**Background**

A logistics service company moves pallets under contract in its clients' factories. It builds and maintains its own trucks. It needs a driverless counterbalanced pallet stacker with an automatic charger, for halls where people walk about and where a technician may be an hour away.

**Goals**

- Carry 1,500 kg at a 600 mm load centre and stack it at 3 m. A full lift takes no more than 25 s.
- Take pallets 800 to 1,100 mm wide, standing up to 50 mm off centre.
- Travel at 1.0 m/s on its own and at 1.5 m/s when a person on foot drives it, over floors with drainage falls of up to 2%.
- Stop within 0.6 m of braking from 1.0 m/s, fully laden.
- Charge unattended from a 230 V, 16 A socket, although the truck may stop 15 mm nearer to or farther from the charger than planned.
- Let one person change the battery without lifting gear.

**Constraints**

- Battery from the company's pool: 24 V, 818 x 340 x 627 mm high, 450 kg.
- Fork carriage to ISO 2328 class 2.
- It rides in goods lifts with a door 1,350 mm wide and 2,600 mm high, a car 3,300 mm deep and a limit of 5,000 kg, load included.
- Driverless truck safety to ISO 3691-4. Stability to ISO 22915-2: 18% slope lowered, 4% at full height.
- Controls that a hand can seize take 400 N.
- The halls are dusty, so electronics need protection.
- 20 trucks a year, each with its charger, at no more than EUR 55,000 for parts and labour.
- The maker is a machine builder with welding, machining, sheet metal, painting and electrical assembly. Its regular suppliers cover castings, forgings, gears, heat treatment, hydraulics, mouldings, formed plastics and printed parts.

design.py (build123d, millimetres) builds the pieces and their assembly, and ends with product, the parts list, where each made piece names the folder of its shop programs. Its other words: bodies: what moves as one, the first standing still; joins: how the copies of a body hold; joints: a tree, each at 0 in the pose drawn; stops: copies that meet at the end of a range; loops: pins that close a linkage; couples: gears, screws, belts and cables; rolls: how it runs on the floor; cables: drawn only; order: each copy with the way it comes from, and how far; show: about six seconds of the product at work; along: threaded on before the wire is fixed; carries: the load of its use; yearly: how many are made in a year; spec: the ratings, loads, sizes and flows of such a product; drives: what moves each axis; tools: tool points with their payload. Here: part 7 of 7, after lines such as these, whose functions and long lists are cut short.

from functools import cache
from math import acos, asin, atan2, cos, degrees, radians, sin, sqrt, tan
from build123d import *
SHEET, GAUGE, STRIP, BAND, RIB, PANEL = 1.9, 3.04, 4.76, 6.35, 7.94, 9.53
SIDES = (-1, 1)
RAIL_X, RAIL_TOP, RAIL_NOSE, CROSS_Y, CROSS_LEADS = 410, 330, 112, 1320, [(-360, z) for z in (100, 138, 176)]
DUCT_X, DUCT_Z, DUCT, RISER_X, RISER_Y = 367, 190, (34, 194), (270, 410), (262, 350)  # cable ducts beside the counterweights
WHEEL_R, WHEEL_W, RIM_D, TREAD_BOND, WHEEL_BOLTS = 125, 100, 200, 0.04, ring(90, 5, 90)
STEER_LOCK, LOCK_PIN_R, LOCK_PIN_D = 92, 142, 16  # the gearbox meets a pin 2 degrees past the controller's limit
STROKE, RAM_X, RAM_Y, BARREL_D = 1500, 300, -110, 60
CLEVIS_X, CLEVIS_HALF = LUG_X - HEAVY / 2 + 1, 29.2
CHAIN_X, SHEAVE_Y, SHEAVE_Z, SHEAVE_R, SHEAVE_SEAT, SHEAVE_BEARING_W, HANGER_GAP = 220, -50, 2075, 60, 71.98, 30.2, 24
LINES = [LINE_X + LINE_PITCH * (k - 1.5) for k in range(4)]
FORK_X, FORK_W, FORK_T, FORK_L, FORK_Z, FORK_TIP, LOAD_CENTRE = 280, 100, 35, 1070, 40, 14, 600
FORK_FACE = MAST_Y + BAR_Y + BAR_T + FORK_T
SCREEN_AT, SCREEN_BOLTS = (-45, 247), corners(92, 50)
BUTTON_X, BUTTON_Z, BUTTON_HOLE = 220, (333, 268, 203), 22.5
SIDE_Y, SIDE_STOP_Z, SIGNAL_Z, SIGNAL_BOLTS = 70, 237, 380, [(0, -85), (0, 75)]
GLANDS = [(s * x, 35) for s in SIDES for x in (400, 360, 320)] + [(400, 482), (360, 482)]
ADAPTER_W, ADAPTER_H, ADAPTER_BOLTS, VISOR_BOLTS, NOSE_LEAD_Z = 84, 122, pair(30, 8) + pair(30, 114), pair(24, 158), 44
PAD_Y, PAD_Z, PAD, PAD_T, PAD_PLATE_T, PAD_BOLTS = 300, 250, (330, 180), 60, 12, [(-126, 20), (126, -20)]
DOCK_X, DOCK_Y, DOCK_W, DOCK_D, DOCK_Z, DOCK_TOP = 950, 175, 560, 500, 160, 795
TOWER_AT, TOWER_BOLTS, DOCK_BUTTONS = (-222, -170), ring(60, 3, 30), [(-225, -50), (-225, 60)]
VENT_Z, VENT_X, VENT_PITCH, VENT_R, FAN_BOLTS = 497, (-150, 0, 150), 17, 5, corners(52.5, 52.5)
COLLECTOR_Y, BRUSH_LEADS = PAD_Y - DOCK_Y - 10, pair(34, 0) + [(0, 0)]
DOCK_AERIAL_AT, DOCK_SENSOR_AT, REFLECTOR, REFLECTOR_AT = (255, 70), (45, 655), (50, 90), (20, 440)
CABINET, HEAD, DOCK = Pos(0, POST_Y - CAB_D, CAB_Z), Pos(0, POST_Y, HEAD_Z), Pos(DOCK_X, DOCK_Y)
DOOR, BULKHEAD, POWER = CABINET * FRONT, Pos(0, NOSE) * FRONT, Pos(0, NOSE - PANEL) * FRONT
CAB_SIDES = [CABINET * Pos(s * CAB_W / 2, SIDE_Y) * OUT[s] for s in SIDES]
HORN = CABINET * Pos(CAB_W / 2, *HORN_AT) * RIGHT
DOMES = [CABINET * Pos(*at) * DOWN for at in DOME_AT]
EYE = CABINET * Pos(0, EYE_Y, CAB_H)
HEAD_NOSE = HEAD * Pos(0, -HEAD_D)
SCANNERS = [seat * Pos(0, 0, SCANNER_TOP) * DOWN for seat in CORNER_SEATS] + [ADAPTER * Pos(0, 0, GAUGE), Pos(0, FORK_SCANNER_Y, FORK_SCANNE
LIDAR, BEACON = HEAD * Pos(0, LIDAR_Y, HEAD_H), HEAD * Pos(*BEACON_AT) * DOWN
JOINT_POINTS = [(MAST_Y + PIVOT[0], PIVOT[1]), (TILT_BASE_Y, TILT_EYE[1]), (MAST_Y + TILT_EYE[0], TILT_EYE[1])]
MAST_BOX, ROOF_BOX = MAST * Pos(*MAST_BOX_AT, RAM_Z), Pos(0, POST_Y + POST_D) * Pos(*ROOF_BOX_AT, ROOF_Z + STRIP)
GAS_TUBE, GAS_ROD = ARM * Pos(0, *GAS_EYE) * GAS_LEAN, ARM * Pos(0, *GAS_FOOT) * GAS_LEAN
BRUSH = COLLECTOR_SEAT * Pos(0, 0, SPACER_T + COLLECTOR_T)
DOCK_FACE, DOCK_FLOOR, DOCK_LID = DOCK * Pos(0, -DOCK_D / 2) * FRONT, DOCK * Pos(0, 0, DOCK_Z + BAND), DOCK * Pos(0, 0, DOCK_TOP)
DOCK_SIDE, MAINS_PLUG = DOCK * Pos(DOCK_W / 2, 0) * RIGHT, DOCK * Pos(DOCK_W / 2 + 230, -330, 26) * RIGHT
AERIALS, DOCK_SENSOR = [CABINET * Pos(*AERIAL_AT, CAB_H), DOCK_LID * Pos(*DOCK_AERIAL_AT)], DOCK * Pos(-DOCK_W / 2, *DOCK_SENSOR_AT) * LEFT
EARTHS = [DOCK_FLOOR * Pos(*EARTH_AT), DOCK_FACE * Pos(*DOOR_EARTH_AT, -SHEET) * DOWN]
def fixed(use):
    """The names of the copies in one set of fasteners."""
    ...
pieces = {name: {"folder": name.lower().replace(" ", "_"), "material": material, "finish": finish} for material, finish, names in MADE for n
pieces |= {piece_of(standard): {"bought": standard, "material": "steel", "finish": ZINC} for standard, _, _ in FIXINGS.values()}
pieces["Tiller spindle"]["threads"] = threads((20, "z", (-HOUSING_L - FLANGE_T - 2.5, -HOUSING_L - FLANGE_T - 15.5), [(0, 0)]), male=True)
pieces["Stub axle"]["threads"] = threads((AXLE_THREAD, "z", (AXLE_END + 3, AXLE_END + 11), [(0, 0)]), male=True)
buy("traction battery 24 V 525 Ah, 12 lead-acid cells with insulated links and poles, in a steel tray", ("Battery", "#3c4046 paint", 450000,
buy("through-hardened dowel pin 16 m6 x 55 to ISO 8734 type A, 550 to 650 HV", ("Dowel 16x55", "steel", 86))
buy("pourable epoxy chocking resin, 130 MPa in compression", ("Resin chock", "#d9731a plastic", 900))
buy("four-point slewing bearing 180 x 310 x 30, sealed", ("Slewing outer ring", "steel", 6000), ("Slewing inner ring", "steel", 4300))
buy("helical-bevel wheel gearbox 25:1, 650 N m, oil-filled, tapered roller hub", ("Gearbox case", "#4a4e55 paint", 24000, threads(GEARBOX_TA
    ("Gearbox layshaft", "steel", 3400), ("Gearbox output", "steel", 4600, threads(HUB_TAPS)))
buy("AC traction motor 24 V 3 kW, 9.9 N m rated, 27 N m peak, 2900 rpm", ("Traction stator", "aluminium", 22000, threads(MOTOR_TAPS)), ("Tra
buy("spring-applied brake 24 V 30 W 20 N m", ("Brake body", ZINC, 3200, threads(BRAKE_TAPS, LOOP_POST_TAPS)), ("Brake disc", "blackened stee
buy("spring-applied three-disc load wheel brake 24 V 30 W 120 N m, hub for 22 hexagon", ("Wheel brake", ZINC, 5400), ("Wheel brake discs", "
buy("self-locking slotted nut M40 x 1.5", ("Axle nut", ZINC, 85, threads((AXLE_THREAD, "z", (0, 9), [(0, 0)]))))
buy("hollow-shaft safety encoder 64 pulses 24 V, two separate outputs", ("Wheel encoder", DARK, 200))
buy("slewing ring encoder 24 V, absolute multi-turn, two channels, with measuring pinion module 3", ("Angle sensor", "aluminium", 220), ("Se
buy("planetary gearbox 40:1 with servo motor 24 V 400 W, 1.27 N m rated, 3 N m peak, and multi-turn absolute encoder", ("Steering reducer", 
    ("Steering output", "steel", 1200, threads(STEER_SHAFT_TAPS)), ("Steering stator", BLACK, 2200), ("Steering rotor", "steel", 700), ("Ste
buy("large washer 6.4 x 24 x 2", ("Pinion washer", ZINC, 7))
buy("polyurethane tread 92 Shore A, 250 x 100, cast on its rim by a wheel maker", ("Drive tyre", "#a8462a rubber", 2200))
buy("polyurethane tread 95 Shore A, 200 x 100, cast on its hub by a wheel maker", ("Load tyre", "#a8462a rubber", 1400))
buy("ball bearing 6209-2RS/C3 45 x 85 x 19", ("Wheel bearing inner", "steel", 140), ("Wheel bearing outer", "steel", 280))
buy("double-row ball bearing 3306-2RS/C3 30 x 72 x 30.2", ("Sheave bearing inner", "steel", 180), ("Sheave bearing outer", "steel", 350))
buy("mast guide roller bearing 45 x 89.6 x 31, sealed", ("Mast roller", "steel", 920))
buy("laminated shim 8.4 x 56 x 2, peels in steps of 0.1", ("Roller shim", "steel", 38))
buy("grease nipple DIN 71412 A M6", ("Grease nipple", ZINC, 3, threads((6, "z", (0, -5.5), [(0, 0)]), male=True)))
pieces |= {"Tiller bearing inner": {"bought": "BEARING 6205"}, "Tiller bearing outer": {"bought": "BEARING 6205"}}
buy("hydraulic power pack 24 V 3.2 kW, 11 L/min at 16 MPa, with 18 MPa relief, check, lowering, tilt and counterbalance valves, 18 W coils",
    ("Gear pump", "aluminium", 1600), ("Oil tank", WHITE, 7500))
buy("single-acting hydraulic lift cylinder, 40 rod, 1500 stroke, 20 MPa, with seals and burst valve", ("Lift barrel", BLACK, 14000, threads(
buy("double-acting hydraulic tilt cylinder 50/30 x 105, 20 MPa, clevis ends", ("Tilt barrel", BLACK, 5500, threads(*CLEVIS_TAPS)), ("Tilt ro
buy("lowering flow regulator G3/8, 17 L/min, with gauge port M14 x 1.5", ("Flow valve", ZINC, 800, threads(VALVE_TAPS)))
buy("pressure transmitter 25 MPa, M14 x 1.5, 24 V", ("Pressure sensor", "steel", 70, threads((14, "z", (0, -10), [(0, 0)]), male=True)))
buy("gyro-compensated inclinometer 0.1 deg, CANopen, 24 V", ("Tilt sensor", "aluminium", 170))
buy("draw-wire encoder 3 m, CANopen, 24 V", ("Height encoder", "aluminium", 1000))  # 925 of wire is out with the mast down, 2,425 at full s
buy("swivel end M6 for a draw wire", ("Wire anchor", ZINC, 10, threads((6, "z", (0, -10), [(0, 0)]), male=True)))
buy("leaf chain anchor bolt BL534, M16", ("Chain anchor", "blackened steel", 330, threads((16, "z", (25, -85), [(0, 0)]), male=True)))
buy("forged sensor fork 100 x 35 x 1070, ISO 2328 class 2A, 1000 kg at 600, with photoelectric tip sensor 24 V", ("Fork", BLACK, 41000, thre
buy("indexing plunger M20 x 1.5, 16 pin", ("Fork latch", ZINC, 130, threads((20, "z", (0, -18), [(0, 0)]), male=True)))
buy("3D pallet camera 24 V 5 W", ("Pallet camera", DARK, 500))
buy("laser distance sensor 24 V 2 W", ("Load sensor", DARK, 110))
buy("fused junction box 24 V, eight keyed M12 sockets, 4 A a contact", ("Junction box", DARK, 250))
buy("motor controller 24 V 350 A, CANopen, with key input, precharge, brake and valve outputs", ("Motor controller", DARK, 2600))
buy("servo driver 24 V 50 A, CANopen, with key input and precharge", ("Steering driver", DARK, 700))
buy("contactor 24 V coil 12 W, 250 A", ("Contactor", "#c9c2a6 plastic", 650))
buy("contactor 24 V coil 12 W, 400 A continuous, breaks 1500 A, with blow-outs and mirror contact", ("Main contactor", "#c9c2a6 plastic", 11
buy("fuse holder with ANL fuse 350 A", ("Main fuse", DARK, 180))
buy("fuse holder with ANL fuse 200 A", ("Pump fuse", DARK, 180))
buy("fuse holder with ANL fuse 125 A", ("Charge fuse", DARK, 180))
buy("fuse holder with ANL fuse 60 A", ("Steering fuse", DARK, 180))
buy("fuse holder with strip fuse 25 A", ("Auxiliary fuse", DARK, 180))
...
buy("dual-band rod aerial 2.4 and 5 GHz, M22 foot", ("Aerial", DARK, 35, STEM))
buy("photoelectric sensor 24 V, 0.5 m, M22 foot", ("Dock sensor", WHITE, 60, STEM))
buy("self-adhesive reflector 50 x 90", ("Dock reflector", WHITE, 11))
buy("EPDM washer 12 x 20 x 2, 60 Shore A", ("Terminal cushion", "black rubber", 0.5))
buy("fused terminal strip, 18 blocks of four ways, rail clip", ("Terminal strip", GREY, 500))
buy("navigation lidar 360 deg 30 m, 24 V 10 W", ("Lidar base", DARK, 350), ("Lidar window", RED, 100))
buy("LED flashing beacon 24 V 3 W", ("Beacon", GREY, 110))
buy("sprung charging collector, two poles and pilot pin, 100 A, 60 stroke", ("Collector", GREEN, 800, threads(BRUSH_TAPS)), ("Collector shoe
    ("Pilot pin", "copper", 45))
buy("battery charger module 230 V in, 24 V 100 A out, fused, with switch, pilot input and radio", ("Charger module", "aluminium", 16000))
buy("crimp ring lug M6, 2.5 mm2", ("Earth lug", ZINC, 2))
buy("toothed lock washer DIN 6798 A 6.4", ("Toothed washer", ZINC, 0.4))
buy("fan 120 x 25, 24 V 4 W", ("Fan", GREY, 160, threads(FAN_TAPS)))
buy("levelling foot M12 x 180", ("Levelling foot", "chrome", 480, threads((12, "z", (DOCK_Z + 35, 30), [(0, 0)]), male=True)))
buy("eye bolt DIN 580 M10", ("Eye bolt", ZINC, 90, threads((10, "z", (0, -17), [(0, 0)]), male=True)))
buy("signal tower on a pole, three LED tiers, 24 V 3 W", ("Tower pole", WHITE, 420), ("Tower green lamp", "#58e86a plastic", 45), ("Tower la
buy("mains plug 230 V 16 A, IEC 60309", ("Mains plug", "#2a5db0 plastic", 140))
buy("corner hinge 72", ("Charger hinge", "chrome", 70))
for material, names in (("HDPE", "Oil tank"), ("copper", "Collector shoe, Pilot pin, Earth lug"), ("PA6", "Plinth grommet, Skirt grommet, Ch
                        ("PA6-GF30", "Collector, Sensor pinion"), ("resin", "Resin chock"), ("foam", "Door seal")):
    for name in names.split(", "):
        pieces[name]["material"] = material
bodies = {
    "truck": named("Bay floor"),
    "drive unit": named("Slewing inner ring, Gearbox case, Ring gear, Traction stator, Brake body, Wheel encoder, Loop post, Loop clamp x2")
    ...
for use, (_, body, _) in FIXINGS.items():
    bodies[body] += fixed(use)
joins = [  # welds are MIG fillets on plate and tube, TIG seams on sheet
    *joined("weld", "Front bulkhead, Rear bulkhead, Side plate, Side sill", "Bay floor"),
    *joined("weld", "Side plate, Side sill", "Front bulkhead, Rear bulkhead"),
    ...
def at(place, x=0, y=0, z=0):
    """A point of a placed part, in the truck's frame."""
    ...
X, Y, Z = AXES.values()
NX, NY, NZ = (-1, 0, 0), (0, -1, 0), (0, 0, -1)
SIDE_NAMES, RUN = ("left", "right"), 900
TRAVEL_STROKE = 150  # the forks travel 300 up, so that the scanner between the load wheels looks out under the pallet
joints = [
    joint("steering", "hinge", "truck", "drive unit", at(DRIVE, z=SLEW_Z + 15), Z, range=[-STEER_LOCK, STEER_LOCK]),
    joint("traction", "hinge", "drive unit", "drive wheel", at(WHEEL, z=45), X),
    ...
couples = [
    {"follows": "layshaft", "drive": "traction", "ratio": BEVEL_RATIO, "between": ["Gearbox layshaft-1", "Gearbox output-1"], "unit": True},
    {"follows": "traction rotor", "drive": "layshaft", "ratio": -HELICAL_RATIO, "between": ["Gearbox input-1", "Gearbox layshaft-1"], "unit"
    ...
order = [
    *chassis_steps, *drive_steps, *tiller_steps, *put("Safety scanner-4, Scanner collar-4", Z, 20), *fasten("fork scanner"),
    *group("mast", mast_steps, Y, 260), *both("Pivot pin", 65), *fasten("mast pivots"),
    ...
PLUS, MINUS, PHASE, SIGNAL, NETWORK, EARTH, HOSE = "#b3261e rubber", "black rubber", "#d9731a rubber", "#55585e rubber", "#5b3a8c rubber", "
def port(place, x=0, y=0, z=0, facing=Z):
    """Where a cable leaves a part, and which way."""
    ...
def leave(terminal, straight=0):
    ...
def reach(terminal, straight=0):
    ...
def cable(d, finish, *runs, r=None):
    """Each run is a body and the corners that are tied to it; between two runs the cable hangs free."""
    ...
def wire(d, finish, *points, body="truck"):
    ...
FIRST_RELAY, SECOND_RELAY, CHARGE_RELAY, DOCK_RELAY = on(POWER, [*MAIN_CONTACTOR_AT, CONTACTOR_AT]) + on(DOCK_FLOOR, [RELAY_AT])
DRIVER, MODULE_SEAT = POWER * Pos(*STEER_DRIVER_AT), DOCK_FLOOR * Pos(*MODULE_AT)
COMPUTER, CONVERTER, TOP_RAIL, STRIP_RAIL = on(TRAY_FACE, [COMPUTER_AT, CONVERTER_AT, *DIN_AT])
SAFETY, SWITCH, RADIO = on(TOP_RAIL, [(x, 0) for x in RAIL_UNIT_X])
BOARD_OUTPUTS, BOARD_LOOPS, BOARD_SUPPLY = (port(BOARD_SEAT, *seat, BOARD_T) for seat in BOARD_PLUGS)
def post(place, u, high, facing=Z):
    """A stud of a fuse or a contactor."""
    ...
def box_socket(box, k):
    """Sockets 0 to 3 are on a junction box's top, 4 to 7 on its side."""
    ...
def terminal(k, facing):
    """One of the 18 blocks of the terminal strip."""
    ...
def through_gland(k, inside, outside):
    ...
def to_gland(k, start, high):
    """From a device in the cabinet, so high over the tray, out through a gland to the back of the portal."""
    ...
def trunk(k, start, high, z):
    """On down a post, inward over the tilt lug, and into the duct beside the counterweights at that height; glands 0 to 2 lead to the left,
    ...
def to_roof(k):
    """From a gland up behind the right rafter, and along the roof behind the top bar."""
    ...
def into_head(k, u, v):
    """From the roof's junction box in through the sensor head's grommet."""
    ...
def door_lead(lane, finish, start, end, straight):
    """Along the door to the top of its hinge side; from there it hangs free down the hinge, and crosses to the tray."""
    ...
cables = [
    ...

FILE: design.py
    *[cable(d, finish, ("truck", *trunk(gland, start, high, z), (DUCT_X + 9, y, z), (LINES[k - 4], y, 288), (LINES[k - 4], CROSS_Y, 285)), ("mast", *reach(box_socket(MAST_BOX, k), 12)))
      for d, finish, gland, start, high, y, z, k in ((7, NETWORK, 4, port(SWITCH, 12, -35, 90), 128, 1245, 295, 6), (10, SIGNAL, 5, port(SAFETY, 34, -25, 100), 155, 1262, 310, 7))],
    *[wire(d, finish, *to_gland(gland, start, high), *to_roof(gland), *reach(box_socket(ROOF_BOX, k), 45))
      for d, finish, gland, start, high, k in ((10, SIGNAL, 6, port(SAFETY, 34, 25, 100), 145, 3), (7, NETWORK, 7, port(SWITCH, 12, 35, 90), 120, 0))],
    # sensor head
    wire(6, NETWORK, *into_head(4, -9, 6), *reach(port(LIDAR, facing=NZ), 60)),
    wire(6, SIGNAL, *into_head(5, 0, -8), at(HEAD_NOSE, 0, 60, NOSE_LEAD_Z), *reach(port(SCANNERS[2], facing=NZ), 19)),
    wire(5, SIGNAL, *into_head(6, 9, 6)[:-1], *reach(port(BEACON, facing=NZ), 76)),
    # inside the cabinet
    wire(8, SIGNAL, *leave(port(CONVERTER, 50, -50, 25, NY), 30), *reach(terminal(0, NY), 50)),
    wire(6, SIGNAL, *leave(BOARD_SUPPLY, 75), *reach(terminal(1, Z), 35)),
    wire(6, SIGNAL, *leave(port(COMPUTER, 60, -75, 30, NY), 55), *reach(terminal(0, Y), 30)),
    *[wire(d, SIGNAL, *leave(terminal(k, Y)), at(TOP_RAIL, 16 * (k - 8.5), -half, 30)) for d, k, half in ((10, 5, 48), (5, 11, 55), (5, 16, 55))],
    wire(6, NETWORK, *leave(port(COMPUTER, 60, 75, 30, Y), 30), *reach(port(SWITCH, -12, 55, 30, Y), 50)),
    wire(6, NETWORK, *leave(port(SAFETY, 10, 48, 60, Y), 32), *reach(port(SWITCH, -12, 55, 60, Y), 25)),
    wire(6, NETWORK, *leave(port(SWITCH, 15, 55, 60, Y), 25), *reach(port(RADIO, 0, 55, 60, Y), 25)),
    wire(5, MINUS, *leave(port(RADIO, 0, 55, 38, Y), 62), *reach(port(AERIALS[0], z=-20, facing=NZ), 28)),
    wire(6, NETWORK, *leave(port(EYE, facing=NZ), 40), *reach(port(COMPUTER, 0, 75, 50, Y), 35)),
    wire(4, SIGNAL, *leave(port(CAB_SIDES[0], 0, SIGNAL_Z, 0, NZ), 45), (-465, 630, 1590), *reach(terminal(2, Y), 55)),
    wire(4, SIGNAL, *leave(port(CAB_SIDES[1], 0, SIGNAL_Z, 0, NZ), 45), (450, 620, 1620), *reach(terminal(13, Y), 75)),
    *[wire(5, SIGNAL, *leave(port(side, 0, SIDE_STOP_Z, -20, NZ), 30), *reach(port(SAFETY, s * 33, -48, 85, NY), 35)) for s, side in zip(SIDES, CAB_SIDES)],
    wire(4, SIGNAL, *leave(port(HORN, 0, 0, -24, NZ), 30), (440, 640, 1640), *reach(terminal(12, Y), 90)),
    wire(4, SIGNAL, *leave(port(DOMES[0], facing=NZ), 60), *reach(terminal(2, NY), 65)),
    wire(4, SIGNAL, *leave(port(DOMES[1], facing=NZ), 58), *reach(terminal(17, NY), 62)),
    # door: the cables twist along the hinge
    wire(5, SIGNAL, at(DOOR, BUTTON_X, BUTTON_Z[0] - 10, -37), at(DOOR, BUTTON_X, BUTTON_Z[1] + 10, -37), body="door"),
    door_lead(1, NETWORK, port(DOOR, SCREEN_AT[0] + 84, SCREEN_AT[1] + 52, -22, X), port(SWITCH, -12, -35, 90), 80),
    door_lead(0, SIGNAL, port(DOOR, BUTTON_X + 10, BUTTON_Z[0], -37, X), terminal(16, Z), 45),
    door_lead(2, SIGNAL, port(DOOR, SCREEN_AT[0] + 84, SCREEN_AT[1] - 12, -22, X), terminal(14, Z), 45),
    door_lead(3, SIGNAL, port(DOOR, BUTTON_X + 10, BUTTON_Z[2], -37, X), port(SAFETY, -11, -25, 100), 75),
    # charger
    wire(10, MINUS, *leave(port(MODULE_SEAT, 60, -105, 400)), *through_gland(len(GLANDS), 180, 62), (1285, 20, 450), (1265, -30, 200), (1320, -120, 20), *reach(port(MAINS_PLUG, facing=NZ), 60), body="charger"),
    wire(3, EARTH, *leave(port(MODULE_SEAT, 158, -105, 380, X), 47), *reach(port(EARTHS[0], 0, -18, 3, NY), 20), body="charger"),
    wire(3, EARTH, *leave(port(MODULE_SEAT, 158, -125, 380, X), 25), at(DOCK, 235, -170, 420), at(DOCK, 235, -215, 520), *reach(port(EARTHS[1], 0, -18, 3, NY), 40), body="charger"),
    wire(12, PLUS, *leave(port(MODULE_SEAT, -158, -16, 200, NX)), *reach(port(DOCK_RELAY, 16, 0, 100), 100), body="charger"),
    wire(12, PLUS, *leave(post(DOCK_RELAY, -16, 100), 80), (775, 256, 346), *reach(port(BRUSH, *BRUSH_LEADS[1], 0, NZ), 160), body="charger"),
    *[wire(d, finish, at(MODULE_SEAT, -158, COLLECTOR_Y - u, PAD_Z - DOCK_Z - BAND), at(BRUSH, u), body="charger") for d, finish, (u, _) in zip((12, 4), (MINUS, SIGNAL), BRUSH_LEADS[::2])],
    wire(4, SIGNAL, *leave(port(MODULE_SEAT, -110, DOCK_SENSOR_AT[0], 400), 88), *reach(port(DOCK_SENSOR, z=-20, facing=NZ)), body="charger"),
    wire(5, MINUS, *leave(port(MODULE_SEAT, 140, DOCK_AERIAL_AT[1], 400), 50), *reach(port(AERIALS[1], z=-20, facing=NZ), 50), body="charger"),
    wire(4, SIGNAL, *leave(port(MODULE_SEAT, -158, -80, 30, NX)), *reach(port(DOCK_RELAY, 0, -24, 30, NY), 56), body="charger"),
    wire(4, SIGNAL, *leave(port(MODULE_SEAT, -100, -120, 400), 40), *reach(port(DOCK_FACE, -50, VENT_Z + 60, -14, Y), 48), body="charger"),
    *[wire(4, SIGNAL, *leave(port(MODULE_SEAT, -140, y, 400), 50), *reach(port(DOCK_LID, *seat, z, NZ), 50), body="charger")
      for y, seat, z in ((-120, TOWER_AT, 0), (-50, DOCK_BUTTONS[0], -45), (60, DOCK_BUTTONS[1], -45))],
]


def driven(distance):
    return {"traction": -degrees(distance / WHEEL_R), "leave charger": distance}


def lifted(stroke):
    return {"lift": stroke} | {f"{which} sheave": -degrees(stroke / SHEAVE_R) for which in (*SIDE_NAMES, "line")}


product = {
    "name": "Autonomous counterbalanced stacker 1.5 t, with its charger",
    "yearly": 20,

    "pieces": pieces,
    "bodies": bodies,
    "joins": joins,
    "joints": joints,
    "stops": [
        *[{"joint": "steering", "at": s * STEER_LOCK, "between": ["Gearbox case-1", pin]} for s, pin in zip(SIDES, fixed("steering stops"))],
        {"joint": "tiller swivel", "at": -90, "between": fixed("tiller striker") + fixed("tiller stops")[:1]},
        {"joint": "tiller swivel", "at": 90, "between": fixed("tiller striker") + fixed("tiller stops")[1:]},
        *[{"joint": "tiller fold", "at": angle, "between": ["Tiller arm-1", *fixed("fold stop")]} for angle in (0, 90)],
        {"joint": "door", "at": 0, "between": ["Cabinet door-1", "Door seal-1"]},
        {"joint": "door", "at": 180, "between": ["Door leaf-1", "Frame leaf-1"]},
    ],
    "loops": [
        *[{"between": [f"{side} tilt rod", "mast"], "at": (s * CLEVIS_X, *JOINT_POINTS[2]), "axis": X} for side, s in zip(SIDE_NAMES, SIDES)],
        {"between": ["gas tube", "tiller arm"], "at": at(GAS_TUBE), "axis": X},
    ],
    "couples": couples,
    "rolls": {"along": Y, "wheels": [["traction", "Drive tyre-1"], ["left wheel", "Load tyre-1"], ["right wheel", "Load tyre-2"]], "driven_by": "traction"},
    "drives": [
        {"joint": "traction", "by": ["Traction stator-1", "Traction rotor-1"], "rated": 230, "peak": 620, "speed": 690, "brake": True},  # 9.9 N m x 25 x 0.94; 1.5 m/s
        {"joint": "steering", "by": ["Steering stator-1", "Steering rotor-1"], "rated": 210, "peak": 500, "speed": 90},  # 1.27 N m x 40 x 5 x 0.85
        {"joint": "lift", "by": ["Lift barrel-1", "Lift rod-1"], "rated": 38000, "peak": 43000, "speed": 70, "brake": True},  # 40 rods; the forks rise twice as fast
        {"joint": "tilt", "by": ["Tilt barrel-1", "Tilt rod-1"], "rated": 19400, "peak": 21900, "speed": 3, "brake": True},  # rod side of 50/30 on a 510 lever
    ],
    # With the rated load it tips forward at 16 degrees (29%) when lowered, and at 5 degrees (9%) at full height; ISO 22915-2 asks for 18% and 4%.
    # Full forward tilt there would leave 4.7%, so the controller allows it only below 1 m of lift; the pressure sensor stops the lift of an overload.
    # Laden and forks first, the drive wheel (540 kg, friction 0.6) and the load wheel brakes (2 x 1.2 kN) brake at 10% of g: 0.5 m from the 1.0 m/s of automatic travel.
    # At full height they brake at 7%, which does not tip it. It creeps at 0.3 m/s with the load raised, or while the forks are low enough to cover their scanner.
    "tools": [{"on": "Fork-1", "at": (0, FORK_FACE + LOAD_CENTRE, FORK_Z + FORK_T), "payload_kg": 1500}],
    "carries": [{"on": ["Fork-1", "Fork-2"], "newtons": 14715}],
    "cables": cables,
    "order": order,
    "show": [
        {"move": lifted(TRAVEL_STROKE), "seconds": 0.5},
        {"move": driven(RUN), "seconds": 1.3},
        {"move": {"tilt": 6, "steering": 60, "tiller swivel": 60, "tiller fold": 50}, "seconds": 1},
        {"move": lifted(STROKE) | {"tilt": 0, "steering": 0, "tiller swivel": 0, "tiller fold": 0}, "seconds": 2},
        {"move": driven(0) | lifted(0), "seconds": 2},
    ],
    "spec": {"grams": 2775000, "volts": 24, "loads": [
        *[{"on": copy, "newtons": 400, "way": push} for copy, push in (("Grip-1", NY), ("Isolator knob-1", NZ))],
        {"on": "Backrest-1", "newtons": 2050, "way": NY},  # the rated load leans on it at full back tilt
        {"on": "Tilt lug-1", "newtons": 14400, "way": Y, "at": (-CLEVIS_X, *JOINT_POINTS[1])},  # a tilt cylinder's pull under the mast and the rated load
    ]},
}
